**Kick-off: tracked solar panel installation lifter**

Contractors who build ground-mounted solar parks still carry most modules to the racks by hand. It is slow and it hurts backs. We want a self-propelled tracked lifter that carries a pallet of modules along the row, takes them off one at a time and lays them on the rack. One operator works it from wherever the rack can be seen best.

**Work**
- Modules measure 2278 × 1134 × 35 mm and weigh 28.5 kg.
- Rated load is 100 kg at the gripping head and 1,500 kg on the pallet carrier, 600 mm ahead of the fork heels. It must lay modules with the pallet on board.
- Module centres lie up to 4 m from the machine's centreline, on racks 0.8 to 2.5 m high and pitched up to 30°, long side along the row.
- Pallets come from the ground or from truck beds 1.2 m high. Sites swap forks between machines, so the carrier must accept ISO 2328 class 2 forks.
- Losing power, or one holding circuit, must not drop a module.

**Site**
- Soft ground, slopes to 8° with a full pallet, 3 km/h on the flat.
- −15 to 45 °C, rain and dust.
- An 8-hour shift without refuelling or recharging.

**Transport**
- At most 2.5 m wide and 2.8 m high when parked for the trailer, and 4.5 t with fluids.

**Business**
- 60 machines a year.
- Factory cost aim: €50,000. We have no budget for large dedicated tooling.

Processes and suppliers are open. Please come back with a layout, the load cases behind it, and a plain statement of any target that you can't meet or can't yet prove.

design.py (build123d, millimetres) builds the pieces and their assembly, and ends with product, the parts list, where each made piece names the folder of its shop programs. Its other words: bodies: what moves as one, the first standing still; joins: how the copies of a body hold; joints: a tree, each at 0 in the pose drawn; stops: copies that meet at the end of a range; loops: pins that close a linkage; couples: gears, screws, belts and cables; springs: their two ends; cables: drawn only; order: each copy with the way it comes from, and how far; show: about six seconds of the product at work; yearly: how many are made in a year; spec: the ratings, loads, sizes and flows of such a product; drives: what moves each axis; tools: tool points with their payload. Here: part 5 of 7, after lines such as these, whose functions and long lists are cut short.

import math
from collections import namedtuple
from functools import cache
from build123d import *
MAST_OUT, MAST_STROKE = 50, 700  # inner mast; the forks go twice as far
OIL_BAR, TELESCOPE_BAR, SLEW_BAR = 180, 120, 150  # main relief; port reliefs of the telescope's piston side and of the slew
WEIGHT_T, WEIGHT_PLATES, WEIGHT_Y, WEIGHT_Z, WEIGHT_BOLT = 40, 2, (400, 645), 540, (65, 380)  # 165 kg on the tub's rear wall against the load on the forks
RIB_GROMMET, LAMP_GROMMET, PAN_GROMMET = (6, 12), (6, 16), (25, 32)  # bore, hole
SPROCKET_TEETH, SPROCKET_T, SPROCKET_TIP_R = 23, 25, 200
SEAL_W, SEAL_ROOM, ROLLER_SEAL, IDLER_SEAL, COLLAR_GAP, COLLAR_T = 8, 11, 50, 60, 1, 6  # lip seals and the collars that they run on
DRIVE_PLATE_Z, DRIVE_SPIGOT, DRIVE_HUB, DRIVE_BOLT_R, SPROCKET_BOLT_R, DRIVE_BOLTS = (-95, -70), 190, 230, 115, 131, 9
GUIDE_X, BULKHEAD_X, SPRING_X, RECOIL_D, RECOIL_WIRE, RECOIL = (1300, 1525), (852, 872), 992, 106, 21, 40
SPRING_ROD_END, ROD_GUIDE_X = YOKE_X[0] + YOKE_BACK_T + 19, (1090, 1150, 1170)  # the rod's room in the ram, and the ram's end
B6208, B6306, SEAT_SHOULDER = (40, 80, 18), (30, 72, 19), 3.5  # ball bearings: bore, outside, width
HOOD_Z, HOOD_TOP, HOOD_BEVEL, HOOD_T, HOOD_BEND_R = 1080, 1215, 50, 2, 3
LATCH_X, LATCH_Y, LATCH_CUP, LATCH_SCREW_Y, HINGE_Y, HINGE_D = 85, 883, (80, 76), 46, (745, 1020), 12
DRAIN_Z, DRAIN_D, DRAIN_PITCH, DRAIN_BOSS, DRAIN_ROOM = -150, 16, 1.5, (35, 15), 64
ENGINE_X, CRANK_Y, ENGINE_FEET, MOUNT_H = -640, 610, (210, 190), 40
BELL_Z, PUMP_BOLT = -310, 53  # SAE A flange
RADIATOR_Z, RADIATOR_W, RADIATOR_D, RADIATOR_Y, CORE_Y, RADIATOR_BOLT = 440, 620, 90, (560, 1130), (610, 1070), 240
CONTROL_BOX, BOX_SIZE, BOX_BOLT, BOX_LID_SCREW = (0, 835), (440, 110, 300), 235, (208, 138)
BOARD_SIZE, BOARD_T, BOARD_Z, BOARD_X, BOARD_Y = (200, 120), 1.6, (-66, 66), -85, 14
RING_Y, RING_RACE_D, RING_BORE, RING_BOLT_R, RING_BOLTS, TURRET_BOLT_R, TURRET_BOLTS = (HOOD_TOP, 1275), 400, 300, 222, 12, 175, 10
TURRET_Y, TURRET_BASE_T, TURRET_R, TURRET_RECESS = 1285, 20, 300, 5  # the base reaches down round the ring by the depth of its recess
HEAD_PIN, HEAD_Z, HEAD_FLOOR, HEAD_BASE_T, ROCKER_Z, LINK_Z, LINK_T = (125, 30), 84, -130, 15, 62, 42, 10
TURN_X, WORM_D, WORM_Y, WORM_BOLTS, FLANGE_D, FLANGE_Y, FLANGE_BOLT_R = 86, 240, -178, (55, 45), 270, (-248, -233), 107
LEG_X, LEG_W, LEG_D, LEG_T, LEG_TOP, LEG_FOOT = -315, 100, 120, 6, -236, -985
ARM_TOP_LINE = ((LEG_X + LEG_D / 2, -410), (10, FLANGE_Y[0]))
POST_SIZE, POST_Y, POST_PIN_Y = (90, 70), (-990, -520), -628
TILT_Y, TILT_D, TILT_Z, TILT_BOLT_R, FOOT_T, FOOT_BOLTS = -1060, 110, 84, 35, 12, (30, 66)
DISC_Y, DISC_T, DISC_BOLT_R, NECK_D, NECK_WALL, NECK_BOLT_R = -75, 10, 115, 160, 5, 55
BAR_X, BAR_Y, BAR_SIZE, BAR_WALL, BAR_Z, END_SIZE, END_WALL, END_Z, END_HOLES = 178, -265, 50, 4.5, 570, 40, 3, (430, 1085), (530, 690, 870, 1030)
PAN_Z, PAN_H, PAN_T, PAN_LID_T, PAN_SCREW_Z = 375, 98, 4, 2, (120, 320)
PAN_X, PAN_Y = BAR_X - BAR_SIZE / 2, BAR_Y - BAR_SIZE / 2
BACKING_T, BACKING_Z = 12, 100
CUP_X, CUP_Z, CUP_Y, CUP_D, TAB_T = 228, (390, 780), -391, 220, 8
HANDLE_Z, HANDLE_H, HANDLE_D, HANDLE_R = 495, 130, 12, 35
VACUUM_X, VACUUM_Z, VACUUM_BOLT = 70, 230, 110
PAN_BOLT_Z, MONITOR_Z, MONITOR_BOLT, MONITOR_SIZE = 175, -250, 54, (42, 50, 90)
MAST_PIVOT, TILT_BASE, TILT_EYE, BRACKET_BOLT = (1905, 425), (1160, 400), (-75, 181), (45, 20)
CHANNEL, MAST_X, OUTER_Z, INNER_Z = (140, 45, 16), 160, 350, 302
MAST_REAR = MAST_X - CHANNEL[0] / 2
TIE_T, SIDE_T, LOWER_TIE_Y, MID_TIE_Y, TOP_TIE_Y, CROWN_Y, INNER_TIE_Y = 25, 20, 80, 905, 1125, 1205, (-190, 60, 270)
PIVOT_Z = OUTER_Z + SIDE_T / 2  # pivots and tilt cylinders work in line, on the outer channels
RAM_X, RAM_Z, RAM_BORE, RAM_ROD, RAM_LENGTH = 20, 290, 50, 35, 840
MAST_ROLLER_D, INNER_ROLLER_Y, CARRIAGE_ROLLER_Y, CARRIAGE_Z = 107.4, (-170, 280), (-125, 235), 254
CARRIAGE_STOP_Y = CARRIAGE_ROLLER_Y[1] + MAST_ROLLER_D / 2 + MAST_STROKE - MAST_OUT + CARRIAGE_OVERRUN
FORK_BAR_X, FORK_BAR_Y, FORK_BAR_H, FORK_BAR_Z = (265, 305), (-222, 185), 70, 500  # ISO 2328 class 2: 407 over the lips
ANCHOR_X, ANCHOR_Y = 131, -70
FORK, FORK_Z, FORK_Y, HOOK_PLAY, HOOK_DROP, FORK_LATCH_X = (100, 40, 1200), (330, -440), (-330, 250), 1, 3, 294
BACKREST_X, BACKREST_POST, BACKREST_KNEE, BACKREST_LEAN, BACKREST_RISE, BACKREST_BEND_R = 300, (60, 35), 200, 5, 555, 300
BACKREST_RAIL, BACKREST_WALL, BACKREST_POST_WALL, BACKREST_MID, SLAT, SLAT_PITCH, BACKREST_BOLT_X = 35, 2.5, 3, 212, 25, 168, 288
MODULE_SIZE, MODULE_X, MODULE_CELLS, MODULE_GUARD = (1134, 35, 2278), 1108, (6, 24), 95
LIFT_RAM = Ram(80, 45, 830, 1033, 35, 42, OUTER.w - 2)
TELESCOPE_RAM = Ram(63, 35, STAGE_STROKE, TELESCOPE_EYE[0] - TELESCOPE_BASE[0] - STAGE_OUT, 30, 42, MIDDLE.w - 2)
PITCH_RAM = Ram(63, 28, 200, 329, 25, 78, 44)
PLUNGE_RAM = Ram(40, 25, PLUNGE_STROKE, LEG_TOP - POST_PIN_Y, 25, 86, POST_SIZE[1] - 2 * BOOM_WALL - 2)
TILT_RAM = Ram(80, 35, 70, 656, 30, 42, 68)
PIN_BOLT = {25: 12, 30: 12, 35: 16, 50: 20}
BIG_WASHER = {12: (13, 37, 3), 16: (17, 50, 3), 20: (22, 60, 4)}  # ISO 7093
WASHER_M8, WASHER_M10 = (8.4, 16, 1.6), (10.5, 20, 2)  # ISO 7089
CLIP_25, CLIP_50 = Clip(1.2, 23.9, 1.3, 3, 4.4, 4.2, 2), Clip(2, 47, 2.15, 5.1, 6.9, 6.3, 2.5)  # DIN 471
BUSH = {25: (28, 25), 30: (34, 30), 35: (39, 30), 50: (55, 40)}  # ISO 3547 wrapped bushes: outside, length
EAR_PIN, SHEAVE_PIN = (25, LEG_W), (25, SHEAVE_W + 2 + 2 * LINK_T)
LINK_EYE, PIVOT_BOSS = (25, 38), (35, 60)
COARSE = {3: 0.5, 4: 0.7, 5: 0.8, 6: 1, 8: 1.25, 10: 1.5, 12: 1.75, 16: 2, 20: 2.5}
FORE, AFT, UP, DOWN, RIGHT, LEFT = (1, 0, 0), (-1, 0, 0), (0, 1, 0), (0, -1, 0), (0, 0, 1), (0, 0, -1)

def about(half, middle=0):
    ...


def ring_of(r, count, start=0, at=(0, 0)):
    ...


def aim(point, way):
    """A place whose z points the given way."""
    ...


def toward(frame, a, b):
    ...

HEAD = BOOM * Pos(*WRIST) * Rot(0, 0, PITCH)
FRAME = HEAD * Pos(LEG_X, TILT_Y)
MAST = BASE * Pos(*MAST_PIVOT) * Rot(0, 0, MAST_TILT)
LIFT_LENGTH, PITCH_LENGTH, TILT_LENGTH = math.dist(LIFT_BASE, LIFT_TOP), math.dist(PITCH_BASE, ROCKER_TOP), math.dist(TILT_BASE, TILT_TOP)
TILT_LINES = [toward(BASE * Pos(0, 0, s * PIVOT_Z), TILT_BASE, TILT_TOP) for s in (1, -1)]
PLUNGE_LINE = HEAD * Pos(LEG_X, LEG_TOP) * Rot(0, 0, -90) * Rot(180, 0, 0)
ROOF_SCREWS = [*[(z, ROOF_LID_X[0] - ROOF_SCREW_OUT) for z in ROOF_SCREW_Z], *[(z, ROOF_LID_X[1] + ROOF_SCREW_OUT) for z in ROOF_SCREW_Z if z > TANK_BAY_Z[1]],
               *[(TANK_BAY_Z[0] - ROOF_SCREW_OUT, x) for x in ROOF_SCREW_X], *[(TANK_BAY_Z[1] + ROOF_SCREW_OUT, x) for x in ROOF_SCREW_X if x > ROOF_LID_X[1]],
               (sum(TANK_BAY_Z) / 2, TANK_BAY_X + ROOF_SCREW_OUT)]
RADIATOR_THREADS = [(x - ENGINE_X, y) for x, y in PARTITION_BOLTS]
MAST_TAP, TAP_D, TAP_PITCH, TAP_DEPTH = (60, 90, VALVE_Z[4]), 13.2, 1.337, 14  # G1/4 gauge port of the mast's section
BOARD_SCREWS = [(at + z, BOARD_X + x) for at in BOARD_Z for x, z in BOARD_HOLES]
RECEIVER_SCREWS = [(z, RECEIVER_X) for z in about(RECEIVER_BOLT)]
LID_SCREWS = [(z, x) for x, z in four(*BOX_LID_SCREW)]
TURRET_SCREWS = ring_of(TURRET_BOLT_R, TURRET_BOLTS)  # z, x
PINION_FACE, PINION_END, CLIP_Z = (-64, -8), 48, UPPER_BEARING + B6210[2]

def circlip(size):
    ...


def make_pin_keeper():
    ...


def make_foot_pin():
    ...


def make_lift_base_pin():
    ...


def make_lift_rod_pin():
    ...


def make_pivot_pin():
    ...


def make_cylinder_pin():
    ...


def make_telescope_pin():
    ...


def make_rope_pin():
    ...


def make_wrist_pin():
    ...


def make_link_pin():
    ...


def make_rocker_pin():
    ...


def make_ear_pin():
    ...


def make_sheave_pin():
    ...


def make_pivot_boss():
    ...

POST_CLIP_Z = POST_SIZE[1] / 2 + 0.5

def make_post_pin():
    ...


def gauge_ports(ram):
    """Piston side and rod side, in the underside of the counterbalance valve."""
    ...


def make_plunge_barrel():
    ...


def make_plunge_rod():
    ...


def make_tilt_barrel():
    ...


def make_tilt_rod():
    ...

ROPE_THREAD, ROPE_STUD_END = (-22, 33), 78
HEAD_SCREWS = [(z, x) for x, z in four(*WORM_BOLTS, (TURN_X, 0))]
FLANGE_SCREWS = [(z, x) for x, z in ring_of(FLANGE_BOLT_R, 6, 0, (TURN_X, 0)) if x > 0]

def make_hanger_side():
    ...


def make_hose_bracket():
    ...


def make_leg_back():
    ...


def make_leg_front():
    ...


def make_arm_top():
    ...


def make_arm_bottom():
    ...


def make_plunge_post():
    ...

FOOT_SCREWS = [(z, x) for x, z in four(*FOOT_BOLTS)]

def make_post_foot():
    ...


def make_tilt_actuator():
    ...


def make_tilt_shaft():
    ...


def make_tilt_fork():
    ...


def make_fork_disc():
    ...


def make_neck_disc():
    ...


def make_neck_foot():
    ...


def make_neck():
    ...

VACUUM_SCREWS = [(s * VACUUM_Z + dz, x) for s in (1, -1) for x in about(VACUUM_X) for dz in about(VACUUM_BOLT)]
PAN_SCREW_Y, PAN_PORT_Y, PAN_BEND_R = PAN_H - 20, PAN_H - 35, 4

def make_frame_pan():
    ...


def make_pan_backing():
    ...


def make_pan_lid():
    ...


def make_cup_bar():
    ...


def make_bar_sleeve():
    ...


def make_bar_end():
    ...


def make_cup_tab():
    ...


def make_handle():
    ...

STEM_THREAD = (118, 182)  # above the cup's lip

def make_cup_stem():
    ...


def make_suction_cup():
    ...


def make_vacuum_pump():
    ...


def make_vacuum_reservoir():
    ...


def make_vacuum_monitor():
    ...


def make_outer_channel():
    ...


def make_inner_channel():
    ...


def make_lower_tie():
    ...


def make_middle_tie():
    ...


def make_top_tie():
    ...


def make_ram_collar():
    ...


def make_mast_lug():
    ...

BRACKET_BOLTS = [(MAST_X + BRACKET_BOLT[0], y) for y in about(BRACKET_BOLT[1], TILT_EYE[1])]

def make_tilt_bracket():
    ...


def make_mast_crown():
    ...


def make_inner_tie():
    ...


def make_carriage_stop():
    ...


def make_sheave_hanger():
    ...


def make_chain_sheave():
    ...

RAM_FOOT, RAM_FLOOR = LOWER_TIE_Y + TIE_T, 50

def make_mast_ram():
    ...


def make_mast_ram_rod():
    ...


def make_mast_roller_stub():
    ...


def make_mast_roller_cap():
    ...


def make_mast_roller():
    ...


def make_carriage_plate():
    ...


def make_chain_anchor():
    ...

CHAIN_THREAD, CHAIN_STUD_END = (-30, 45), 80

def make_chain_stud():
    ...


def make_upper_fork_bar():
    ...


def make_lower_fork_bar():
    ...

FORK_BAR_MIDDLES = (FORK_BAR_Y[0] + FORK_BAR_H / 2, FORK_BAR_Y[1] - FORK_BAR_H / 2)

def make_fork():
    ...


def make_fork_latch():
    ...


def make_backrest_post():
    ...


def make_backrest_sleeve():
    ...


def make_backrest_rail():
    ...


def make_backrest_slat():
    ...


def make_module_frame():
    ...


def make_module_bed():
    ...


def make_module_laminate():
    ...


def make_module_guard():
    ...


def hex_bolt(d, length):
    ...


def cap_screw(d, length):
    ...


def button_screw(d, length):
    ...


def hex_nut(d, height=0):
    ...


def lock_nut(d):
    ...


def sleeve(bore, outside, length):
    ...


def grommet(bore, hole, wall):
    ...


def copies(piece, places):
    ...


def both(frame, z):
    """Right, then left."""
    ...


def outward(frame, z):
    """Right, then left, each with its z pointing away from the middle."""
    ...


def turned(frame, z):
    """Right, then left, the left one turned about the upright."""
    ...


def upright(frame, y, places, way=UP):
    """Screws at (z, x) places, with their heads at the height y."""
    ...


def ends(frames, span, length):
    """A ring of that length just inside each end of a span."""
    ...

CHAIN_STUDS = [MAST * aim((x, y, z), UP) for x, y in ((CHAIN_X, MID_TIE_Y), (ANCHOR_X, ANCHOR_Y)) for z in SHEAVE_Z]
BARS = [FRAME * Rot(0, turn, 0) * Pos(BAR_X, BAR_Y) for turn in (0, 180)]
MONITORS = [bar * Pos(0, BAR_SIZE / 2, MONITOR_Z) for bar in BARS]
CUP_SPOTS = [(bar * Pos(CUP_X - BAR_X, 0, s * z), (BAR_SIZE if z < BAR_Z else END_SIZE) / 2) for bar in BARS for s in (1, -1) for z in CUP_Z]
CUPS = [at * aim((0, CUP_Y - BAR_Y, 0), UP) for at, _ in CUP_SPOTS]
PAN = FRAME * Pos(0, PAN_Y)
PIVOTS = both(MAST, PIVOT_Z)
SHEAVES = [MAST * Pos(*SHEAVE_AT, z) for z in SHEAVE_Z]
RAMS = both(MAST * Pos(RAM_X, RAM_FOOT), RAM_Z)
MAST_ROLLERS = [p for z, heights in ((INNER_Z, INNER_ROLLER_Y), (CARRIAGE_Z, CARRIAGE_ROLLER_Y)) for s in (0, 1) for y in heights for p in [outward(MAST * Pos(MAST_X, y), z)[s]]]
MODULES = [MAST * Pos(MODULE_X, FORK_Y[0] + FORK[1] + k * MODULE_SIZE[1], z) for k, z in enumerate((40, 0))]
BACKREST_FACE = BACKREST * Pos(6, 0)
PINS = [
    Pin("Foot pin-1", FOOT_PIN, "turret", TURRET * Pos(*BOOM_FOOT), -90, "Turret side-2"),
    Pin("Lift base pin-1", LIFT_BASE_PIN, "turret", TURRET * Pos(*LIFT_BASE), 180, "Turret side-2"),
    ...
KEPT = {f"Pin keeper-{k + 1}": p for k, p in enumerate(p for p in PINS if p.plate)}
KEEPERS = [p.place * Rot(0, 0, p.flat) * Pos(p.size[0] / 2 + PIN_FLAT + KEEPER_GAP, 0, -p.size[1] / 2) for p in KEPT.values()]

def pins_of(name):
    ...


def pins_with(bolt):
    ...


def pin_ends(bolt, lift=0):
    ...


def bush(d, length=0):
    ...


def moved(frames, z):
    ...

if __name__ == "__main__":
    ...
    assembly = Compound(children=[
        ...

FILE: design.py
        *copies(hex_bolt(12, 30), upright(HEAD, FLANGE_Y[0], FLANGE_SCREWS, DOWN)),  # Flange bolt
        *copies(make_hanger_side(), both(HEAD, (LEG_W - LEG_T) / 2)),  # Hanger side
        HEAD * make_hose_bracket(),  # Hose bracket-1
        HEAD * Pos(LEG_X - (LEG_D - LEG_T) / 2, 0) * make_leg_back(),  # Leg back-1
        HEAD * Pos(LEG_X + (LEG_D - LEG_T) / 2, 0) * make_leg_front(),  # Leg front-1
        toward(HEAD, *ARM_TOP_LINE) * make_arm_top(),  # Arm top-1
        HEAD * make_arm_bottom(),  # Arm bottom-1
        PLUNGE_LINE * make_plunge_barrel(),  # Plunge barrel-1
        PLUNGE_LINE * Pos(PLUNGE_RAM.closed, 0) * make_plunge_rod(),  # Plunge rod-1
        HEAD * Pos(LEG_X, 0) * make_plunge_post(),  # Plunge post-1
        HEAD * Pos(LEG_X, POST_PIN_Y) * make_post_pin(),  # Post pin-1
        *copies(circlip(CLIP_25), outward(HEAD * Pos(LEG_X, POST_PIN_Y), POST_CLIP_Z)),  # Post clip
        HEAD * Pos(LEG_X, POST_Y[0]) * make_post_foot(),  # Post foot-1
        FRAME * make_tilt_actuator(),  # Tilt actuator-1
        FRAME * make_tilt_shaft(),  # Tilt shaft-1
        *copies(cap_screw(10, 30), upright(HEAD * Pos(LEG_X, 0), POST_Y[0], FOOT_SCREWS)),  # Actuator screw
        *copies(make_tilt_fork(), both(FRAME, TILT_Z + TAB_T / 2)),  # Tilt fork
        *copies(cap_screw(8, 16), [f * Pos(*p) for f in outward(FRAME, TILT_Z + TAB_T) for p in ring_of(TILT_BOLT_R, 4, 45)]),  # Tilt fork screw
        FRAME * Pos(0, DISC_Y) * make_fork_disc(),  # Fork disc-1
        FRAME * Pos(0, DISC_Y - DISC_T) * make_neck_disc(),  # Neck disc-1
        *copies(hex_bolt(10, 20), upright(FRAME, DISC_Y - DISC_T, ring_of(DISC_BOLT_R, 4), DOWN)),  # Disc bolt
        FRAME * make_neck(),  # Neck-1
        PAN * Pos(0, PAN_T + BACKING_T) * make_neck_foot(),  # Neck foot-1
        *copies(sleeve(*WASHER_M10), upright(PAN, 0, ring_of(NECK_BOLT_R, 4), DOWN)),  # Neck washer
        *copies(hex_bolt(10, 30), upright(PAN, -WASHER_M10[2], ring_of(NECK_BOLT_R, 4), DOWN)),  # Neck bolt
        PAN * make_frame_pan(),  # Frame pan-1
        PAN * Pos(0, PAN_T) * make_pan_backing(),  # Pan backing-1
        *copies(grommet(*PAN_GROMMET, PAN_T), outward(PAN * Pos(0, PAN_PORT_Y), PAN_Z - PAN_T)),  # Pan grommet
        *copies(make_pan_lid(), turned(PAN, 0)),  # Pan lid
        *copies(button_screw(4, 6), [PAN * aim((s * (PAN_X + PAN_LID_T), PAN_SCREW_Y, t * z), (s, 0, 0)) for s in (1, -1) for t in (1, -1) for z in PAN_SCREW_Z]),  # Pan screw
        *copies(make_cup_bar(), BARS),  # Cup bar
        *copies(make_bar_sleeve(), [bar * aim((-BAR_SIZE / 2, 0, z), FORE) for bar in BARS for z in about(PAN_BOLT_Z)]),  # Bar sleeve
        *copies(hex_bolt(12, 70), [bar * aim((BAR_SIZE / 2, 0, z), FORE) for bar in BARS for z in about(PAN_BOLT_Z)]),  # Pan bolt
        *copies(lock_nut(12), [bar * aim((-BAR_SIZE / 2 - PAN_T, 0, z), AFT) for bar in BARS for z in about(PAN_BOLT_Z)]),  # Pan nut
        *copies(make_bar_end(), [p for bar in BARS for p in turned(bar, 0)]),  # Bar end
        *copies(hex_bolt(8, 65), [bar * aim((BAR_SIZE / 2, 0, s * END_HOLES[0]), FORE) for bar in BARS for s in (1, -1)]),  # Bar bolt
        *copies(lock_nut(8), [bar * aim((-BAR_SIZE / 2, 0, s * END_HOLES[0]), AFT) for bar in BARS for s in (1, -1)]),  # Bar nut
        *copies(make_handle(), both(FRAME * Pos(0, BAR_Y + BAR_SIZE / 2), HANDLE_Z)),  # Handle
        *copies(make_cup_tab(), [at * Pos(0, top) for at, top in CUP_SPOTS] + [bar * Pos(CUP_X - BAR_X, BAR_SIZE / 2) for bar in BARS]),  # Cup tab
        *copies(make_cup_stem(), CUPS),  # Cup stem
        *copies(hex_nut(16, 8), [at * aim((0, top + y, 0), UP) for at, top in CUP_SPOTS for y in (TAB_T, -8)]),  # Stem nut
        *copies(make_suction_cup(), CUPS),  # Suction cup
        *copies(make_vacuum_pump(), both(PAN * Pos(VACUUM_X, PAN_T), VACUUM_Z)),  # Vacuum pump
        *copies(make_vacuum_reservoir(), both(PAN * Pos(-VACUUM_X, PAN_T), VACUUM_Z)),  # Vacuum reservoir
        *copies(button_screw(4, 8), upright(PAN, PAN_T + 4, VACUUM_SCREWS)),  # Vacuum screw
        *copies(make_vacuum_monitor(), MONITORS),  # Vacuum monitor
        *copies(button_screw(6, 10), [p for at in MONITORS for p in upright(at, 4, [(z, 0) for z in about(MONITOR_BOLT)])]),  # Monitor screw
        *copies(make_outer_channel(), [p * Rot(0, 90, 0) for p in turned(MAST * Pos(MAST_X, 0), OUTER_Z)]),  # Outer channel
        MAST * Pos(0, LOWER_TIE_Y) * make_lower_tie(),  # Lower tie-1
        MAST * Pos(0, MID_TIE_Y) * make_middle_tie(),  # Middle tie-1
        *copies(make_ram_collar(), both(MAST * Pos(RAM_X, MID_TIE_Y), RAM_Z)),  # Ram collar
        MAST * Pos(0, TOP_TIE_Y) * make_top_tie(),  # Top tie-1
        *copies(make_mast_lug(), PIVOTS),  # Mast lug
        *copies(make_pivot_boss(), PIVOTS),  # Pivot boss
        *copies(bush(35), ends(PIVOTS, PIVOT_BOSS[1], BUSH[35][1])),  # Pivot bush
        *copies(make_tilt_bracket(), both(MAST, PIVOT_Z)),  # Tilt bracket
        *copies(bush(TILT_RAM.pin, SIDE_T), moved(both(MAST * Pos(*TILT_EYE), PIVOT_Z), -SIDE_T / 2)),  # Bracket bush
        *copies(hex_bolt(12, 35), [outward(MAST * Pos(*p), OUTER_Z + SIDE_T)[s] for s in (0, 1) for p in BRACKET_BOLTS]),  # Bracket bolt
        *copies(make_tilt_barrel(), TILT_LINES),  # Tilt barrel
        *copies(make_tilt_rod(), [t * Pos(TILT_LENGTH, 0) for t in TILT_LINES]),  # Tilt rod
        *copies(make_mast_ram(), RAMS),  # Mast ram
        *copies(make_mast_ram_rod(), RAMS),  # Mast ram rod
        *copies(hex_bolt(16, 45), [r * aim((0, y - RAM_FOOT, 0), way) for y, way in ((LOWER_TIE_Y, DOWN), (CROWN_Y + TIE_T, UP)) for r in RAMS]),  # Mast ram bolt
        *copies(make_inner_channel(), [p * Rot(0, 90, 0) for p in turned(MAST * Pos(MAST_X, 0), INNER_Z)]),  # Inner channel
        MAST * Pos(0, CROWN_Y) * make_mast_crown(),  # Mast crown-1
        *copies(make_inner_tie(), [MAST * Pos(MAST_REAR, y) for y in INNER_TIE_Y]),  # Inner tie
        *copies(make_carriage_stop(), turned(MAST * Pos(MAST_X, CARRIAGE_STOP_Y), INNER_Z - CHANNEL[2])),  # Carriage stop
        *copies(make_sheave_hanger(), [p for s in SHEAVES for p in both(s, (SHEAVE_PIN[1] - LINK_T) / 2)]),  # Sheave hanger
        *copies(make_chain_sheave(), SHEAVES),  # Chain sheave
        *copies(bush(25), [s * Pos(0, 0, -BUSH[25][1] / 2) for s in SHEAVES]),  # Sheave bush
        *copies(make_mast_roller_stub(), MAST_ROLLERS),  # Mast roller stub
        *copies(make_mast_roller(), MAST_ROLLERS),  # Mast roller
        *copies(make_mast_roller_cap(), MAST_ROLLERS),  # Mast roller cap
        *copies(make_carriage_plate(), both(MAST, CARRIAGE_Z - SIDE_T / 2)),  # Carriage plate
        MAST * Pos(0, ANCHOR_Y) * make_chain_anchor(),  # Chain anchor-1
        *copies(make_chain_stud(), CHAIN_STUDS),  # Chain stud
        *copies(hex_nut(16), [s * Rot(180, 0, 0) for s in CHAIN_STUDS]),  # Chain nut
        *copies(hex_nut(16, 8), [s * Pos(0, 0, TIE_T) for s in CHAIN_STUDS]),  # Chain jam nut
        MAST * Pos(FORK_BAR_X[0], FORK_BAR_MIDDLES[0]) * make_lower_fork_bar(),  # Lower fork bar-1
        MAST * Pos(FORK_BAR_X[0], FORK_BAR_MIDDLES[1]) * make_upper_fork_bar(),  # Upper fork bar-1
        *copies(make_fork(), [MAST * Pos(0, 0, z) for z in FORK_Z]),  # Fork
        *copies(make_fork_latch(), upright(MAST, FORK_BAR_Y[1] + 30, [(z, FORK_LATCH_X) for z in FORK_Z])),  # Fork latch
        *copies(make_backrest_post(), both(MAST * Pos(BACKREST_X, 0), FORK_BAR_Z + BACKREST_POST[1] / 2)),  # Backrest post
        *copies(make_backrest_rail(), [BACKREST_FACE * Pos(0, y) for y in (BACKREST_MID, BACKREST_RISE - BACKREST_RAIL / 2)]),  # Backrest rail
        *copies(make_backrest_slat(), [BACKREST_FACE * Pos(0, 0, SLAT_PITCH * k) for k in range(-2, 3)]),  # Backrest slat
        *copies(make_backrest_sleeve(), [outward(MAST * Pos(BACKREST_BOLT_X, y), FORK_BAR_Z)[s] for s in (0, 1) for y in FORK_BAR_MIDDLES]),  # Backrest sleeve
        *copies(hex_bolt(12, 60), [outward(MAST * Pos(BACKREST_BOLT_X, y), FORK_BAR_Z + BACKREST_POST[1])[s] for s in (0, 1) for y in FORK_BAR_MIDDLES]),  # Backrest bolt
        *copies(make_module_frame(), MODULES),  # Module frame
        *copies(make_module_bed(), MODULES),  # Module bed
        *copies(make_module_laminate(), MODULES),  # Module laminate
        *copies(make_module_guard(), [MODULES[1] * Rot(0, 90 * k, 0) * Pos(MODULE_SIZE[2 * (k % 2)] / 2, 0, MODULE_SIZE[2 - 2 * (k % 2)] / 2) for k in range(4)]),  # Module guard
        *copies(make_foot_pin(), pins_of("Foot pin")),  # Foot pin
        *copies(make_lift_base_pin(), pins_of("Lift base pin")),  # Lift base pin
        *copies(make_lift_rod_pin(), pins_of("Lift rod pin")),  # Lift rod pin
        *copies(make_pivot_pin(), pins_of("Pivot pin")),  # Pivot pin
        *copies(make_cylinder_pin(), pins_of("Cylinder pin")),  # Cylinder pin
        *copies(make_telescope_pin(), pins_of("Telescope pin")),  # Telescope pin
        *copies(make_rope_pin(), pins_of("Rope pin")),  # Rope pin
        *copies(make_wrist_pin(), pins_of("Wrist pin")),  # Wrist pin
        *copies(make_link_pin(), pins_of("Link pin")),  # Link pin
        *copies(make_rocker_pin(), pins_of("Rocker pin")),  # Rocker pin
        *copies(make_ear_pin(), pins_of("Ear pin")),  # Ear pin
        *copies(make_sheave_pin(), pins_of("Sheave pin")),  # Sheave pin
        *copies(make_pin_keeper(), KEEPERS),  # Pin keeper
        *copies(sleeve(*BIG_WASHER[12]), pin_ends(12)),  # Pin washer M12
        *copies(hex_bolt(12, 25), pin_ends(12, BIG_WASHER[12][2])),  # Pin bolt M12
        *copies(sleeve(*BIG_WASHER[16]), pin_ends(16)),  # Pin washer M16
        *copies(hex_bolt(16, 30), pin_ends(16, BIG_WASHER[16][2])),  # Pin bolt M16
        *copies(sleeve(*BIG_WASHER[20]), pin_ends(20)),  # Pin washer M20
        *copies(hex_bolt(20, 40), pin_ends(20, BIG_WASHER[20][2])),  # Pin bolt M20
    ])


# ---- Parts list: how many, and what they are
S355, S235, DC01, C45, CRMO = "structural steel S355", "mild steel S235", "steel DC01", "steel C45", "alloy steel 42CrMo4"
GREY, YELLOW, PROP = "#566072 paint", "#f5b50a paint", {"prop": True}
LAMP = "LED work lamp 12 V 27 W, 150 x 100"
BEARING_6208, BEARING_6306, BEARING_6210 = "ball bearing 6208-2RS C3, 40 x 80 x 18", "ball bearing 6306-2RS C3, 30 x 72 x 19", "ball bearing 6210-2RS C3, 50 x 90 x 20"
BEARING_22210 = "sealed spherical roller bearing 22210-2RS, 50 x 90 x 28"
TRAVEL_DRIVE = "hydraulic two-speed travel motor 28/17 cm3, self-shifting, with planetary gearbox 45:1 and spring brake, 3200 N m at 180 bar"
TENSIONER = f"track adjuster grease ram 60 with spring rod M20 that slides {RECOIL}"
HINGE = "weld-on torque hinge 12 x 60, 2 N m, with tabs and riveted pin"
LATCH = "flush quarter-turn door latch 100 x 105"
STOP = "mushroom emergency stop switch for vehicles, 22 mm, IP67, 2 NC, 12 V 10 A"
ENCLOSURE = "glass-filled polyester enclosure 440 x 300 x 110, IP65, with brass inserts, vent plug and eight cable glands"
SLEWING_RING = "ball slewing ring bearing 400 with external gear, module 5, 100 teeth"
SLEW_MOTOR = f"hydraulic orbital motor 20 cm3 with planetary gearbox 25:1, 880 N m at {SLEW_BAR} bar, crossover valves, spring brake 1200 N m, dowelled flange and hollow shaft {PINION_END} for two keys"
SLEW_ENCODER = "absolute slew angle encoder 12 V, RS-485, IP67, with nylon pinion module 5, 17 teeth"
WORM_DRIVE = "enclosed worm slewing drive 7 inch, 73:1, self-locking, 1500 N m, with hydraulic orbital motor 32 cm3 and absolute encoder 12 V, RS-485"
ROTARY_ACTUATOR = "hydraulic helical rotary actuator 90 degrees, 800 N m at 180 bar, with holding valve"
MAST_RAM = f"hydraulic mast cylinder {RAM_BORE}/{RAM_ROD} x {MAST_STROKE}, {OIL_BAR} bar, with hose-burst valve"
MAST_ROLLER = "combined mast roller bearing 107 with weld-on stub and screwed thrust cap"
SOLAR_MODULE = "solar module 2278 x 1134 x 35"
TELESCOPE_VALVES = f"holding valve and a port relief of {TELESCOPE_BAR} bar on the piston side"
LIFT_VALVES = "holding valve and its hand screw for emergency lowering"


def made(material, finish):
    return {"material": material, "finish": finish}


def standard(name, finish="zinc steel"):
    return {"bought": name, "finish": finish}


def bought(name, material, finish, grams, *threads):
    return {"bought": name, "material": material, "finish": finish, "grams": grams} | ({"threads": list(threads)} if threads else {})


def thread(d, start, way, length, male=False, pitch=None):
    return {"male": male, "d": d, "pitch": pitch or COARSE[d], "from": list(start), "to": [a + length * b for a, b in zip(start, way)]}


def cylinder(ram, finish, grams, *threads, valves="holding valve"):
    name = f"hydraulic cylinder {ram.bore}/{ram.rod} x {ram.stroke}, eye ends with maintenance-free bushes for {ram.pin} mm pins, {OIL_BAR} bar, with {valves}"
    return bought(name, "steel", finish, grams, *threads)


def gauge_thread(start, way, male=False):
    return thread(TAP_D, start, way, TAP_DEPTH - 2 * male, male, TAP_PITCH)


def wrapped(d, grams, length=0):
    return bought(f"wrapped composite bush {d} x {BUSH[d][0]} x {length or BUSH[d][1]}", "mild steel strip with sintered bronze and PTFE lining", "tin-plated steel", grams)


def lip_seal(d, bearing, grams):
    return bought(f"rotary shaft seal {d} x {bearing[1]} x {SEAL_W}, type AS, NBR", "rubber NBR", "black rubber", grams)


PARTS = {
    # chassis
    "Rail": (2, made(S355, GREY)),
    "Front beam": (1, made(S355, GREY)),
    "Cross member": (2, made(S355, GREY)),
    "Pedestal beam": (2, made(S355, GREY)),
    "Track stub": (4, made(S355, GREY)),
    "Stub cheek": (8, made(S355, GREY)),
    "Tub floor": (1, made(S355, GREY)),
    "Tub side": (2, made(S355, GREY)),
    "Tub rear": (1, made(S355, GREY)),
    "Counterweight": (WEIGHT_PLATES, made(S235, GREY)),
    "Counterweight bolt": (4, standard("ISO4017 M16x110")),
    "Counterweight nut": (4, standard("ISO4032 M16")),
    "Partition": (1, made(S235, GREY)),
    "Partition grommet": (1, bought("cable grommet 32 x 40 for 3 mm plate", "EPDM rubber", "black rubber", 5) | {"flexible": True}),
    "Right wing": (1, made(S235, GREY)),
    "Left wing": (1, made(S235, GREY)),
    "Outer skirt": (2, made(S235, GREY)),
    "Inner skirt": (2, made(S235, GREY)),
    "Outrigger": (4, made(S355, GREY)),
    "Rear gusset": (2, made(S355, GREY)),
    "Wing rib": (4, made(S235, GREY)),
    "Rib grommet": (4, bought("cable grommet 6 x 12 for 5 mm plate", "EPDM rubber", "black rubber", 2) | {"flexible": True}),
    "Pedestal wall": (4, made(S355, GREY)),
    "Ring seat": (1, made(S355, GREY)),
    "Slew stop": (1, made(S355, GREY)),
    "Valve shelf": (1, made(S235, GREY)),
    "Pivot lug": (4, made(S355, GREY)),
    "Tilt lug": (4, made(S355, GREY)),
    "Hood post": (4, made(S235, GREY)),
    "Lamp grommet": (2, bought("cable grommet 6 x 16 for 5 mm plate", "EPDM rubber", "black rubber", 3) | {"flexible": True}),
    "Lamp housing": (2, bought(LAMP, "aluminium", "black paint", 520, thread(10, (0, 0, 0), LEFT, 18, male=True))),
    "Lamp lens": (2, bought(LAMP, "PC", "#eef0ea plastic", 60)),
    "Lamp nut": (2, standard("ISO4032 M10")),
    # track units
    "Track frame": (2, made(S235, GREY)),
    "Frame end": (2, made(S355, GREY)),
    "Frame rib": (8, made(S355, GREY)),
    "Drive plate": (2, made(S355, GREY)),
    "Drive gusset": (4, made(S355, GREY)),
    "Top bracket": (4, made(S355, GREY)),
    "Bulkhead": (2, made(S355, GREY)),
    "Yoke guide": (8, made(S235, GREY)),
    "Yoke arm": (4, made(S355, GREY)),
    "Yoke back": (2, made(S355, GREY)),
    "Yoke screw": (8, standard("ISO4017 M10x40")),
    "Grease ram": (2, bought(TENSIONER, "steel", "black paint", 5200, thread(16, (0, 0, 0), FORE, 28))),
    "Spring rod": (2, bought(TENSIONER, "steel", "steel", 1100, thread(20, (SPRING_ROD_END, 0, 0), AFT, 43, male=True))),
    "Recoil spring": (2, made("spring steel", "black paint")),
    "Spring nut": (2, standard("ISO4032 M20")),
    "Grease ram bolt": (2, standard("ISO4017 M16x40")),
    "Idler": (2, made(C45, "black paint")),
    "Idler axle": (2, made(C45, "steel")),
    "Idler bearing inner": (4, bought(BEARING_6208, "bearing steel", "steel", 130)),
    "Idler bearing outer": (4, bought(BEARING_6208, "bearing steel", "steel", 240)),
    "Idler seal": (4, lip_seal(IDLER_SEAL, B6208, 39)),
    "Idler collar": (4, made(C45, "blackened steel")),
    "Track roller": (10, made(C45, "black paint")),
    "Roller axle": (10, made(C45, "steel")),
    "Top roller": (2, made(C45, "black paint")),
    "Top axle": (2, made(C45, "steel")),
    "Roller bearing inner": (24, bought(BEARING_6306, "bearing steel", "steel", 120)),
    "Roller bearing outer": (24, bought(BEARING_6306, "bearing steel", "steel", 230)),
    "Roller seal": (24, lip_seal(ROLLER_SEAL, B6306, 37)),
    "Roller collar": (24, made(C45, "blackened steel")),
    "Roller washer": (24, bought("hardened washer DIN 6340 M12", "hardened steel", "zinc steel", 32)),
    "Roller bolt": (24, standard("ISO4017 M12x30")),
    "Valve cover": (2, made(S235, GREY)),
    "Cover bolt": (4, standard("ISO4017 M8x12")),
    "Travel motor": (2, bought(TRAVEL_DRIVE, "cast iron", "black paint", 30000, *[thread(12, (*p, DRIVE_PLATE_Z[1]), RIGHT, 25) for p in ring_of(DRIVE_BOLT_R, DRIVE_BOLTS)])),
    "Travel hub": (2, bought(TRAVEL_DRIVE, "cast iron", "#26282b paint", 24000, *[thread(12, (*p, -SPROCKET_T / 2), LEFT, 31) for p in ring_of(SPROCKET_BOLT_R, DRIVE_BOLTS)])),
    "Drive screw": (18, standard("ISO4762 M12x45")),
    "Sprocket": (2, made("wear steel 450 HB", "black paint")),
    "Sprocket screw": (18, standard("ISO4762 M12x50")),
    "Rubber track": (2, bought("rubber track 320 x 52.5 x 83 with steel cords and core bars", "rubber", "black rubber", 135000)),
    # hood
    "Hood front": (1, made(DC01, YELLOW)),
    "Hood rear": (1, made(DC01, YELLOW)),
    "Hatch nut": (6, standard("CLINCH M6")),
    "Engine hatch": (1, made(DC01, YELLOW)),
    "Hatch screw": (6, standard("ISO7380 M6x10")),
    "Hood side": (2, made(DC01, YELLOW)),
    "Hood roof": (1, made(DC01, YELLOW)),
    "Roof nut": (len(ROOF_SCREWS), standard("CLINCH M6")),
    "Roof lid": (1, made(DC01, YELLOW)),
    "Roof screw": (len(ROOF_SCREWS), standard("ISO7380 M6x10")),
    "Beacon": (1, bought("LED warning beacon 12 V 10 W with sounder, M16 stud", "PC", "red plastic", 170, thread(16, (0, 0, 0), LEFT, 16, male=True))),
    "Beacon nut": (1, standard("ISO4035 M16")),
    "Door jamb": (2, made(DC01, YELLOW)),
    "Hood screw": (20, standard("ISO7380 M8x10")),

    "Door": (4, made(DC01, YELLOW)),
    "Hinge pin": (8, bought(HINGE, "mild steel", YELLOW, 40)),
    "Hinge socket": (8, bought(HINGE, "mild steel", YELLOW, 26)),
    "Latch pan": (4, bought(LATCH, "stainless steel", "chrome", 190, *[thread(4, (0, y, 0), RIGHT, 6) for y in about(LATCH_SCREW_Y)])),
    "Latch handle": (4, bought(LATCH, "stainless steel", "chrome", 110, thread(4, (0, 0, -18), RIGHT, 10))),
    "Latch tongue": (4, bought("cranked cam with ramps for quarter-turn latch, 8 mm square", "steel", "zinc steel", 60)),
    "Tongue screw": (4, standard("ISO7380 M4x10")),
    "Latch screw": (8, standard("ISO7380 M4x8")),
    "Stop button": (1, bought(STOP, "PA6", "red plastic", 28, thread(22, (0, 0, 0), LEFT, 13, male=True, pitch=1.5))),
    "Stop contacts": (1, bought(STOP, "PA6", "grey plastic", 32, thread(22, (0, 0, -HOOD_T), LEFT, 11, pitch=1.5))),
    # tanks, power pack and controls
    "Tank trough": (2, made(S235, "black paint")),
    "Tank end": (4, made(S235, "black paint")),
    "Tank lid": (2, made(S235, "black paint")),
    "Tank ring": (2, made(S235, "black paint")),
    "Tank foot": (4, made(S235, "black paint")),
    "Drain boss": (2, made(S235, "black paint")),
    "Screw plug": (3, bought("screw plug DIN 908 M16 x 1.5 with sealing ring", "steel", "zinc steel", 23, thread(DRAIN_D, (0, 0, 0), LEFT, 12, male=True, pitch=DRAIN_PITCH))),
    "Return filter": (1, bought("tank-top return filter 100 L/min with gasket, suction pipe of 38 bore, and filler neck with breather cap and dipstick", "aluminium", "aluminium", 2600)),
    "Fuel filler": (1, bought("flanged fuel filler with gasket, vented cap, pick-up, return and level sender 12 V, 4-20 mA, M12 plug", "steel", "black paint", 2000)),
    "Tank port bolt": (8, standard("ISO4017 M6x16")),
    "Tank bolt": (8, standard("ISO4017 M8x25")),
    "Engine": (1, bought("diesel engine 25 kW at 2600 rpm, water cooled, with suction fan, 12 V starter, stop and throttle solenoids and 60 A alternator", "cast iron", "#30475e paint", 195000, *[thread(10, (*p, BELL_Z), RIGHT, 25) for p in ring_of(PUMP_BOLT, 2)])),
    "Engine mount": (4, bought("bonded engine mount 65 x 40, M12 studs", "steel", "black rubber", 420, thread(12, (0, 0, 0), LEFT, 14, male=True), thread(12, (0, 0, MOUNT_H), RIGHT, 26, male=True))),
    "Engine nut": (4, standard("ISO4032 M12")),
    "Gear pump": (1, bought("triple hydraulic gear pump 14 + 14 + 3.2 cm3, 180 bar, SAE A flange, with coupling", "cast iron", "black paint", 10500)),
    "Pump screw": (2, standard("ISO4762 M10x30")),
    "Radiator": (1, bought("radiator with oil cooler and fan shroud, 620 x 570, 30 kW", "aluminium", "black paint", 24000, *[thread(8, (*p, RADIATOR_D / 2), LEFT, 16) for p in RADIATOR_THREADS])),
    "Radiator bolt": (2, standard("ISO4017 M10x20")),
    "Partition washer": (4, standard("ISO7089 M8")),
    "Partition bolt": (4, standard("ISO4017 M8x16")),
    "Earth bolt": (1, standard("ISO4017 M10x16")),
    "Valve bank": (1, bought("proportional valve bank, 7 sections, 12 V coils, load sensing, with manual overrides, twin inlet with bypass compensators, main and port reliefs and dump valve", "cast iron", "#2b2d30 paint", 38000, gauge_thread(MAST_TAP, AFT))),
    "Valve bolt": (2, standard("ISO4017 M10x35")),
    "Valve nut": (2, standard("ISO7040 M10")),
    "Pressure sensor": (3, bought("pressure sensor 250 bar, G1/4, 12 V, 4-20 mA, M12 plug", "stainless steel", "steel", 90, gauge_thread((0, 0, 0), LEFT, True))),
    "Tilt sensor": (4, bought("two-axis tilt sensor 12 V, RS-485, IP67, M12 plug", "aluminium", "black paint", 160)),
    "Height sensor": (1, bought("draw-wire length sensor 2000 mm, absolute, 12 V, RS-485, IP67, M12 plug", "aluminium", "black paint", 450)),
    "Wire eye": (1, bought("collar eye screw M6 x 12", "stainless steel", "steel", 18, thread(6, (0, 0, 0), LEFT, 12, male=True))),
    "Sensor bolt": (10, standard("ISO4017 M6x16")),
    "Battery": (1, bought("starter battery 12 V 80 Ah in its tray", "PP", "black plastic", 21000)),
    "Battery bolt": (2, standard("ISO4017 M8x30")),
    "Fuse box": (1, bought("fuse and relay box 12 V with battery isolator, earth bar and 40 A stop relay", "PA6", "black plastic", 900)),
    "Control box": (1, bought(ENCLOSURE, "PBT-GF30", "light grey plastic", 2000, *[thread(3, (x, BOARD_Y, z), DOWN, 10) for z, x in BOARD_SCREWS + RECEIVER_SCREWS], *[thread(4, (x, BOX_SIZE[1], z), DOWN, 14) for z, x in LID_SCREWS])),
    "Control box lid": (1, bought("lid for polyester enclosure 440 x 300, with gasket", "PBT-GF30", "light grey plastic", 800)),
    "Box bolt": (4, standard("ISO4017 M8x20")),
    "Deck nut": (14, standard("ISO7040 M8")),
    "Driver board": (2, made("FR4", "green")),
    "Radio receiver": (1, bought("radio remote receiver 12 V with RS-485, six relay outputs and safety relay, and its transmitter", "ABS", "orange plastic", 450)),
    "Board screw": (18, standard("ISO7380 M3x8")),
    "Lid screw": (4, standard("ISO7380 M4x12")),
    # slew and turret
    "Slewing ring outer": (1, bought(SLEWING_RING, "alloy steel", "#4a4744 paint", 27000)),
    "Slewing ring inner": (1, bought(SLEWING_RING, "alloy steel", "blackened steel", 26000, *[thread(16, (x, TURRET_Y - RING_Y[0], z), DOWN, 34) for z, x in TURRET_SCREWS])),
    "Ring screw": (12, standard("ISO4762 M16x70")),
    "Turret base": (1, made(S355, YELLOW)),
    "Slew dog": (1, made(S355, YELLOW)),
    "Turret side": (2, made(S355, YELLOW)),
    "Turret web": (2, made(S355, YELLOW)),
    "Turret shelf": (1, made(S355, YELLOW)),
    "Shelf rib": (2, made(S355, YELLOW)),
    "Lift lug": (2, made(S355, YELLOW)),
    "Slew housing": (1, made(S355, YELLOW)),
    "Slew gusset": (1, made(S355, YELLOW)),
    "Turret screw": (10, standard("ISO4762 M16x45")),
    "Slew pinion": (1, made(CRMO, "steel")),
    "Pinion bearing inner": (1, bought(BEARING_22210, "bearing steel", "steel", 240)),
    "Pinion bearing outer": (1, bought(BEARING_22210, "bearing steel", "steel", 460)),
    "Upper bearing inner": (1, bought(BEARING_6210, "bearing steel", "steel", 160)),
    "Upper bearing outer": (1, bought(BEARING_6210, "bearing steel", "steel", 300)),
    "Circlip": (1, bought("shaft circlip DIN 471 50 x 2, groove 47 x 2.15", "spring steel", "blackened steel", 10) | {"flexible": True}),
    "Key": (2, bought("parallel key DIN 6885 A 14 x 9 x 90", "steel C45", "steel", 86)),
    "Slew motor": (1, bought(SLEW_MOTOR, "cast iron", "#1f6fc0 paint", 14000)),
    "Slew motor shaft": (1, bought(SLEW_MOTOR, "steel", "steel", 2000)),
    "Motor dowel": (2, bought("hardened dowel pin 8 m6 x 24, steel, ISO 8734", "hardened steel", "steel", 9)),
    "Motor screw": (6, standard("ISO4762 M8x25")),
    "Slew encoder": (1, bought(SLEW_ENCODER, "aluminium", "black paint", 520)),
    "Encoder pinion": (1, bought(SLEW_ENCODER, "PA6", "black plastic", 190)),
    "Encoder bolt": (2, standard("ISO4017 M8x20")),
    "Lift barrel": (1, cylinder(LIFT_RAM, "black paint", 21000, *[gauge_thread(p, UP) for p in gauge_ports(LIFT_RAM)], valves=LIFT_VALVES)),
    "Lift rod": (1, cylinder(LIFT_RAM, "chrome", 14500, valves=LIFT_VALVES)),
    # boom
    "Outer boom": (1, made(S355, YELLOW)),
    "Boom cap": (1, made(S355, YELLOW)),
    "Foot cheek": (2, made(S355, YELLOW)),
    "Foot boss": (1, made(S355, YELLOW)),
    "Foot bush": (2, wrapped(50, 125)),
    "First collar": (2, made(S355, YELLOW)),
    "Cylinder saddle": (1, made(S355, YELLOW)),
    "Saddle cap": (1, made(S355, YELLOW)),
    "Saddle screw": (2, standard("ISO4762 M10x40")),
    "Rope stud": (2, bought("swaged threaded terminal M10 for 6 mm steel rope", "steel", "zinc steel", 70, thread(10, (0, 0, ROPE_THREAD[0]), RIGHT, ROPE_THREAD[1] - ROPE_THREAD[0], male=True))),
    "Rope nut": (2, standard("ISO4032 M10")),
    "Rope jam nut": (2, standard("ISO4035 M10")),
    "Mouth strap": (1, made(S355, YELLOW)),
    "Rope keep": (1, made(S355, YELLOW)),
    "Keep bolt": (2, standard("ISO4017 M10x20")),
    "Telescope lug": (2, made(S355, YELLOW)),
    "Tray bracket": (3, made(S235, YELLOW)),
    "Tray": (1, made(S235, YELLOW)),
    "Telescope barrel": (1, cylinder(TELESCOPE_RAM, YELLOW, 15000, valves=TELESCOPE_VALVES)),
    "Telescope rod": (1, cylinder(TELESCOPE_RAM, "chrome", 13000, valves=TELESCOPE_VALVES)),
    "Middle boom": (1, made(S355, YELLOW)),
    "Second collar": (2, made(S355, YELLOW)),
    "Collar strap": (1, made(S355, YELLOW)),
    "Collar sole": (1, made(S355, YELLOW)),
    "Tail lug": (2, made(S355, YELLOW)),
    "Tail pin": (1, made(CRMO, "steel")),
    "Tail sheave": (1, made("PA6", "black plastic")),
    "Rope sheave": (1, made("PA6", "black plastic")),
    "Inner boom": (1, made(S355, YELLOW)),
    "Rope anchor": (1, made(S355, YELLOW)),
    "Stop collar": (1, made(S355, YELLOW)),
    "Pitch ear": (2, made(S355, YELLOW)),
    "Cross arm": (1, made(S355, YELLOW)),
    "Chain bracket": (1, made(S235, YELLOW)),
    "Nose cheek": (2, made(S355, YELLOW)),
    "Wrist boss": (1, made(S355, YELLOW)),
    "Wrist bush": (2, wrapped(30, 45)),
    "Rocker boss": (1, made(S355, YELLOW)),
    "Rocker bush": (2, wrapped(25, 23)),
    "Narrow shim": (16, made("stainless steel 304", "steel")),
    "Wide shim": (16, made("stainless steel 304", "steel")),
    "Narrow pad": (16, made("PA6", "white plastic")),
    "Wide pad": (16, made("PA6", "white plastic")),
    "Narrow pad screw": (16, standard("ISO7380 M8x12")),
    "Wide pad screw": (16, standard("ISO7380 M8x12")),
    "Narrow pad dowel": (16, standard("ISO2338 8x12")),
    "Wide pad dowel": (16, standard("ISO2338 8x12")),
    "Drag chain": (1, bought("steel drag chain 60 x 100, pitch 75, bend radius 120", "zinc steel", "#e4e6e8 paint", 14000)),
    "Tray bolt": (2, standard("ISO4017 M6x16")),
    "Tray nut": (2, standard("ISO7040 M6")),
    "Chain screw": (2, standard("ISO4017 M6x12")),
    "Wrist valve": (1, bought("proportional valve bank, 4 pressure-compensated sections of 2 to 6 L/min, 12 V coils, load sensing, with bypass compensator and relief in its inlet, holding valves and a reducing valve of 12 bar that lowers the post", "aluminium", "#a8700f paint", 4800)),
    "Wrist valve bolt": (2, standard("ISO4017 M6x16")),
    # wrist
    "Pitch barrel": (1, cylinder(PITCH_RAM, YELLOW, 4600)),
    "Pitch rod": (1, cylinder(PITCH_RAM, "chrome", 2600)),
    "Rocker": (2, made(S355, YELLOW)),
    "Rocker tie": (1, made(S355, YELLOW)),
    "Link plate": (2, made(S355, YELLOW)),
    "Link eye": (2, made(S355, YELLOW)),
    "Link boss": (1, made(S355, YELLOW)),
    "Link bush": (4, wrapped(25, 23)),
    "Head side": (2, made(S355, YELLOW)),
    "Head base": (1, made(S355, YELLOW)),
    "Head front": (1, made(S355, YELLOW)),
    "Turn stop": (1, made(S355, YELLOW)),
    "Worm drive": (1, bought(WORM_DRIVE, "cast iron", "#a9adb0 paint", 13500, *[thread(10, (x, HEAD_FLOOR - HEAD_BASE_T, z), DOWN, 22) for z, x in HEAD_SCREWS])),
    "Worm motor": (1, bought(WORM_DRIVE, "cast iron", "black paint", 2200)),
    "Worm output": (1, bought(WORM_DRIVE, "steel", "#6f7376 paint", 7000, *[thread(12, (x, FLANGE_Y[1], z), UP, 19) for z, x in FLANGE_SCREWS])),
    "Worm drive screw": (4, standard("ISO4762 M10x30")),
    "Hanger flange": (1, made(S355, YELLOW)),
    "Turn dog": (1, made(S355, YELLOW)),
    "Flange bolt": (5, standard("ISO4017 M12x30", "blackened steel")),
    "Hanger side": (2, made(S355, YELLOW)),
    "Hose bracket": (1, made(S355, YELLOW)),
    "Leg back": (1, made(S355, YELLOW)),
    "Leg front": (1, made(S355, YELLOW)),
    "Arm top": (1, made(S355, YELLOW)),
    "Arm bottom": (1, made(S235, YELLOW)),
    "Plunge barrel": (1, cylinder(PLUNGE_RAM, "black paint", 2400)),
    "Plunge rod": (1, cylinder(PLUNGE_RAM, "chrome", 1900)),
    "Plunge post": (1, made(S355, YELLOW)),
    "Post pin": (1, made(CRMO, "steel")),
    "Post clip": (2, bought("shaft circlip DIN 471 25 x 1.2, groove 23.9 x 1.3", "spring steel", "blackened steel", 2) | {"flexible": True}),
    "Post foot": (1, made(S355, YELLOW)),
    "Tilt actuator": (1, bought(ROTARY_ACTUATOR, "steel", YELLOW, 7800, *[thread(10, (x, POST_Y[0] - FOOT_T - TILT_Y, z), DOWN, 22) for z, x in FOOT_SCREWS])),
    "Tilt shaft": (1, bought(ROTARY_ACTUATOR, "steel", YELLOW, 3000, *[thread(8, (*p, s * TILT_Z), (0, 0, -s), 8.9) for s in (1, -1) for p in ring_of(TILT_BOLT_R, 4, 45)])),
    "Actuator screw": (4, standard("ISO4762 M10x30")),
    # vacuum frame
    "Tilt fork": (2, made(S355, YELLOW)),
    "Tilt fork screw": (8, standard("ISO4762 M8x16")),
    "Fork disc": (1, made(S355, YELLOW)),
    "Neck disc": (1, made(S355, YELLOW)),
    "Disc bolt": (4, standard("ISO4017 M10x20")),
    "Neck": (1, made(S355, YELLOW)),
    "Neck foot": (1, made(S355, YELLOW)),
    "Neck washer": (4, standard("ISO7089 M10")),
    "Neck bolt": (4, standard("ISO4017 M10x30")),
    "Frame pan": (1, made(S235, YELLOW)),
    "Pan backing": (1, made(S355, YELLOW)),
    "Pan grommet": (2, bought("cable grommet 25 x 32 for 4 mm plate", "EPDM rubber", "black rubber", 4) | {"flexible": True}),
    "Pan lid": (2, made(DC01, YELLOW)),
    "Pan screw": (8, standard("ISO7380 M4x6")),
    "Cup bar": (2, made(S235, YELLOW)),
    "Bar sleeve": (4, made(S235, YELLOW)),
    "Pan bolt": (4, standard("ISO4017 M12x70")),
    "Pan nut": (4, standard("ISO7040 M12")),
    "Bar end": (4, made(S235, YELLOW)),
    "Bar bolt": (4, standard("ISO4017 M8x65")),
    "Bar nut": (4, standard("ISO7040 M8")),
    "Handle": (2, made(S235, YELLOW)),
    "Cup tab": (10, made(S235, YELLOW)),
    "Cup stem": (8, bought("sprung cup stem M16 with G1/4 port and 8 mm push-in fitting", "stainless steel", "chrome", 190, thread(16, (0, 0, STEM_THREAD[0]), RIGHT, STEM_THREAD[1] - STEM_THREAD[0], male=True), thread(13.2, (0, 0, 38), RIGHT, 12, pitch=1.337))),
    "Stem nut": (16, standard("ISO4035 M16")),
    "Suction cup": (8, bought("vacuum suction cup 220 mm, flat, with support knobs, silicone, G1/4 male, holds 1900 N at -60 kPa", "silicone", "#e3e4dc rubber", 400, thread(13.2, (0, 0, 38), RIGHT, 10, male=True, pitch=1.337))),
    "Vacuum pump": (2, bought("diaphragm vacuum pump 12 V 4 A, 30 L/min, -80 kPa", "aluminium", "black paint", 1300)),
    "Vacuum reservoir": (2, bought("vacuum reservoir 0.9 L with filter, water trap, check valve, 12 V release valve and pressure switch", "aluminium", "aluminium", 800)),
    "Vacuum screw": (8, standard("ISO7380 M4x8")),
    "Vacuum monitor": (2, bought("vacuum monitor 12 V with gauge, 4-20 mA output, and warning lamp and sounder on their own cell", "ABS", YELLOW, 220)),
    "Monitor screw": (4, standard("ISO7380 M6x10")),
    # mast
    "Outer channel": (2, made(S355, GREY)),
    "Lower tie": (1, made(S355, GREY)),
    "Middle tie": (1, made(S355, GREY)),
    "Ram collar": (2, made(S355, GREY)),
    "Top tie": (1, made(S355, GREY)),
    "Mast lug": (2, made(S355, GREY)),
    "Pivot boss": (2, made(S355, GREY)),
    "Pivot bush": (4, wrapped(35, 52)),
    "Tilt bracket": (2, made(S355, GREY)),
    "Bracket bush": (2, wrapped(TILT_RAM.pin, 30, SIDE_T)),
    "Bracket bolt": (4, standard("ISO4017 M12x35")),
    "Tilt barrel": (2, cylinder(TILT_RAM, "black paint", 5000)),
    "Tilt rod": (2, cylinder(TILT_RAM, "chrome", 6500)),
    "Mast ram": (2, bought(MAST_RAM, "steel", GREY, 7000, thread(16, (0, 0, 0), UP, 28))),
    "Mast ram rod": (2, bought(MAST_RAM, "steel", "chrome", 8000, thread(16, (0, CROWN_Y - RAM_FOOT, 0), DOWN, 28))),
    "Mast ram bolt": (4, standard("ISO4017 M16x45")),
    "Inner channel": (2, made(S355, GREY)),
    "Mast crown": (1, made(S355, GREY)),
    "Inner tie": (3, made(S355, GREY)),
    "Carriage stop": (2, made(S235, GREY)),
    "Sheave hanger": (6, made(S355, GREY)),
    "Chain sheave": (3, made(C45, "blackened steel")),
    "Sheave bush": (3, wrapped(25, 23)),
    "Mast roller stub": (8, bought(MAST_ROLLER, "structural steel S355", "steel", 540, thread(16, (0, 0, 24), LEFT, 19))),
    "Mast roller": (8, bought(MAST_ROLLER, "bearing steel", "steel", 1120)),
    "Mast roller cap": (8, bought(MAST_ROLLER, "bearing steel", "steel", 260, thread(16, (0, 0, 8), RIGHT, 16, male=True))),
    "Carriage plate": (2, made(S355, GREY)),
    "Chain anchor": (1, made(S355, GREY)),
    "Chain stud": (6, bought("anchor bolt M16 for leaf chain BL 534, with its pin", "steel", "zinc steel", 230, thread(16, (0, 0, CHAIN_THREAD[0]), RIGHT, CHAIN_THREAD[1] - CHAIN_THREAD[0], male=True))),
    "Chain nut": (6, standard("ISO4032 M16")),
    "Chain jam nut": (6, standard("ISO4035 M16")),
    "Lower fork bar": (1, made(S355, GREY)),
    "Upper fork bar": (1, made(S355, GREY)),
    "Fork": (2, bought("forged fork ISO 2328 class 2, 100 x 40 x 1200", "alloy steel 42CrMo4", "#3d434b paint", 52000)),
    "Fork latch": (2, bought("fork latch pin 16", "steel", "zinc steel", 120)),
    "Backrest post": (2, made(S235, GREY)),
    "Backrest rail": (2, made(S235, GREY)),
    "Backrest slat": (5, made(S235, GREY)),
    "Backrest sleeve": (4, made(S235, GREY)),
    "Backrest bolt": (4, standard("ISO4017 M12x60")),
    "Module frame": (2, bought(SOLAR_MODULE, "aluminium", "#dfe2e6 paint", 4000) | PROP),
    "Module bed": (2, bought(SOLAR_MODULE, "silicone", "#eceeee rubber", 500) | PROP),
    "Module laminate": (2, bought(SOLAR_MODULE, "glass", "#161c30 paint", 24000) | PROP),
    "Module guard": (4, bought("cardboard corner for a solar module", "card", "#b08d5e paint", 15) | PROP),
    # pins
    "Foot pin": (1, made(CRMO, "zinc steel")),
    "Lift base pin": (1, made(CRMO, "zinc steel")),
    "Lift rod pin": (1, made(CRMO, "zinc steel")),
    "Pivot pin": (2, made(CRMO, "zinc steel")),
    "Cylinder pin": (5, made(CRMO, "zinc steel")),
    "Telescope pin": (1, made(CRMO, "zinc steel")),
    "Rope pin": (1, made(CRMO, "zinc steel")),
    "Wrist pin": (1, made(CRMO, "zinc steel")),
    "Link pin": (1, made(CRMO, "zinc steel")),
    "Rocker pin": (2, made(CRMO, "zinc steel")),
    "Ear pin": (2, made(CRMO, "zinc steel")),
    "Sheave pin": (3, made(CRMO, "zinc steel")),
    "Pin keeper": (len(KEPT), made(S235, YELLOW)),
    "Pin washer M12": (16, bought("large washer ISO 7093 M12", "steel", "zinc steel", 22)),
    "Pin bolt M12": (16, standard("ISO4017 M12x25", "blackened steel")),
    "Pin washer M16": (4, bought("large washer ISO 7093 M16", "steel", "zinc steel", 40)),
    "Pin bolt M16": (4, standard("ISO4017 M16x30", "blackened steel")),
    "Pin washer M20": (1, bought("large washer ISO 7093 M20", "steel", "zinc steel", 77)),
    "Pin bolt M20": (1, standard("ISO4017 M20x40", "blackened steel")),
}


def every(*names):
    """All copies of these pieces; a copy's own name stands for itself."""
    return [c for n in names for c in ([f"{n}-{k + 1}" for k in range(PARTS[n][0])] if n in PARTS else [n])]


def share(name, k, of):
    """The k-th of so many equal shares of a piece's copies."""
    size = PARTS[name][0] // of
    return every(name)[k * size:(k + 1) * size]


def shares(k, of, *names):
    return [c for n in names for c in share(n, k, of)]


def boom_pads(k):
    """In the outer mouth, on the middle tail, in the middle mouth, on the inner tail; the shims first."""
    return [c for kind in ("shim", "pad") for c in share(f"Narrow {kind}", k, 4) + share(f"Wide {kind}", k, 8)]


def leg_pads(k):
    """In the leg's mouth, on the post."""
    return shares(k + 2, 4, "Wide shim", "Wide pad")


def boom_pegs(kind, k):
    return share(f"Narrow pad {kind}", k, 2) + share(f"Wide pad {kind}", k, 4)


def sensor_bolts(copy):
    sensors = every("Tilt sensor", "Height sensor")
    return share("Sensor bolt", sensors.index(copy), len(sensors))


def bolted(*sensors):
    return [c for sensor in sensors for c in (sensor, *sensor_bolts(sensor))]


def pin_set(copy):
    """A pin's washer and bolt."""
    bolt = next(PIN_BOLT[p.size[0]] for p in PINS if p.copy == copy)
    k = [p.copy for p in pins_with(bolt)].index(copy) + 1
    return [f"Pin washer M{bolt}-{k}", f"Pin bolt M{bolt}-{k}"]


# ---- What moves as one
SIDES = ("right", "left")
WHEELS = every("Track roller", "Top roller")
WHEEL_NAMES = [n.lower().replace("-", " ") for n in WHEELS]
DOOR_NAMES = [f"{side} {end}" for side in SIDES for end in ("front", "rear")]
BODIES = {
    "chassis": every("Rail"),
    **{f"{side} sprocket": shares(k, 2, "Travel hub", "Sprocket", "Sprocket screw") for k, side in enumerate(SIDES)},
    **{f"{side} yoke": shares(k, 2, "Yoke back", "Yoke arm", "Yoke screw", "Spring rod", "Spring nut", "Idler axle", "Idler bearing inner", "Idler collar") for k, side in enumerate(SIDES)},
    **{f"{side} idler": shares(k, 2, "Idler", "Idler bearing outer", "Idler seal") for k, side in enumerate(SIDES)},
    **{name: [WHEELS[k]] + shares(k, len(WHEELS), "Roller bearing outer", "Roller seal") for k, name in enumerate(WHEEL_NAMES)},
    **{f"{name} door": shares(k, 4, "Door", "Hinge socket", "Latch pan", "Latch screw") for k, name in enumerate(DOOR_NAMES)},
    **{f"{name} latch": shares(k, 4, "Latch handle", "Latch tongue", "Tongue screw") for k, name in enumerate(DOOR_NAMES)},
    "turret": every("Turret base", "Slewing ring inner", "Slew dog", "Turret side", "Turret web", "Turret shelf", "Shelf rib", "Lift lug", "Slew housing", "Slew gusset", "Turret screw",
                    "Pinion bearing outer", "Upper bearing outer", "Screw plug-3", "Slew motor", "Motor dowel", "Motor screw", "Slew encoder", "Encoder bolt"),
    "encoder pinion": every("Encoder pinion"),
    "slew pinion": every("Slew pinion", "Pinion bearing inner", "Upper bearing inner", "Circlip", "Key", "Slew motor shaft"),
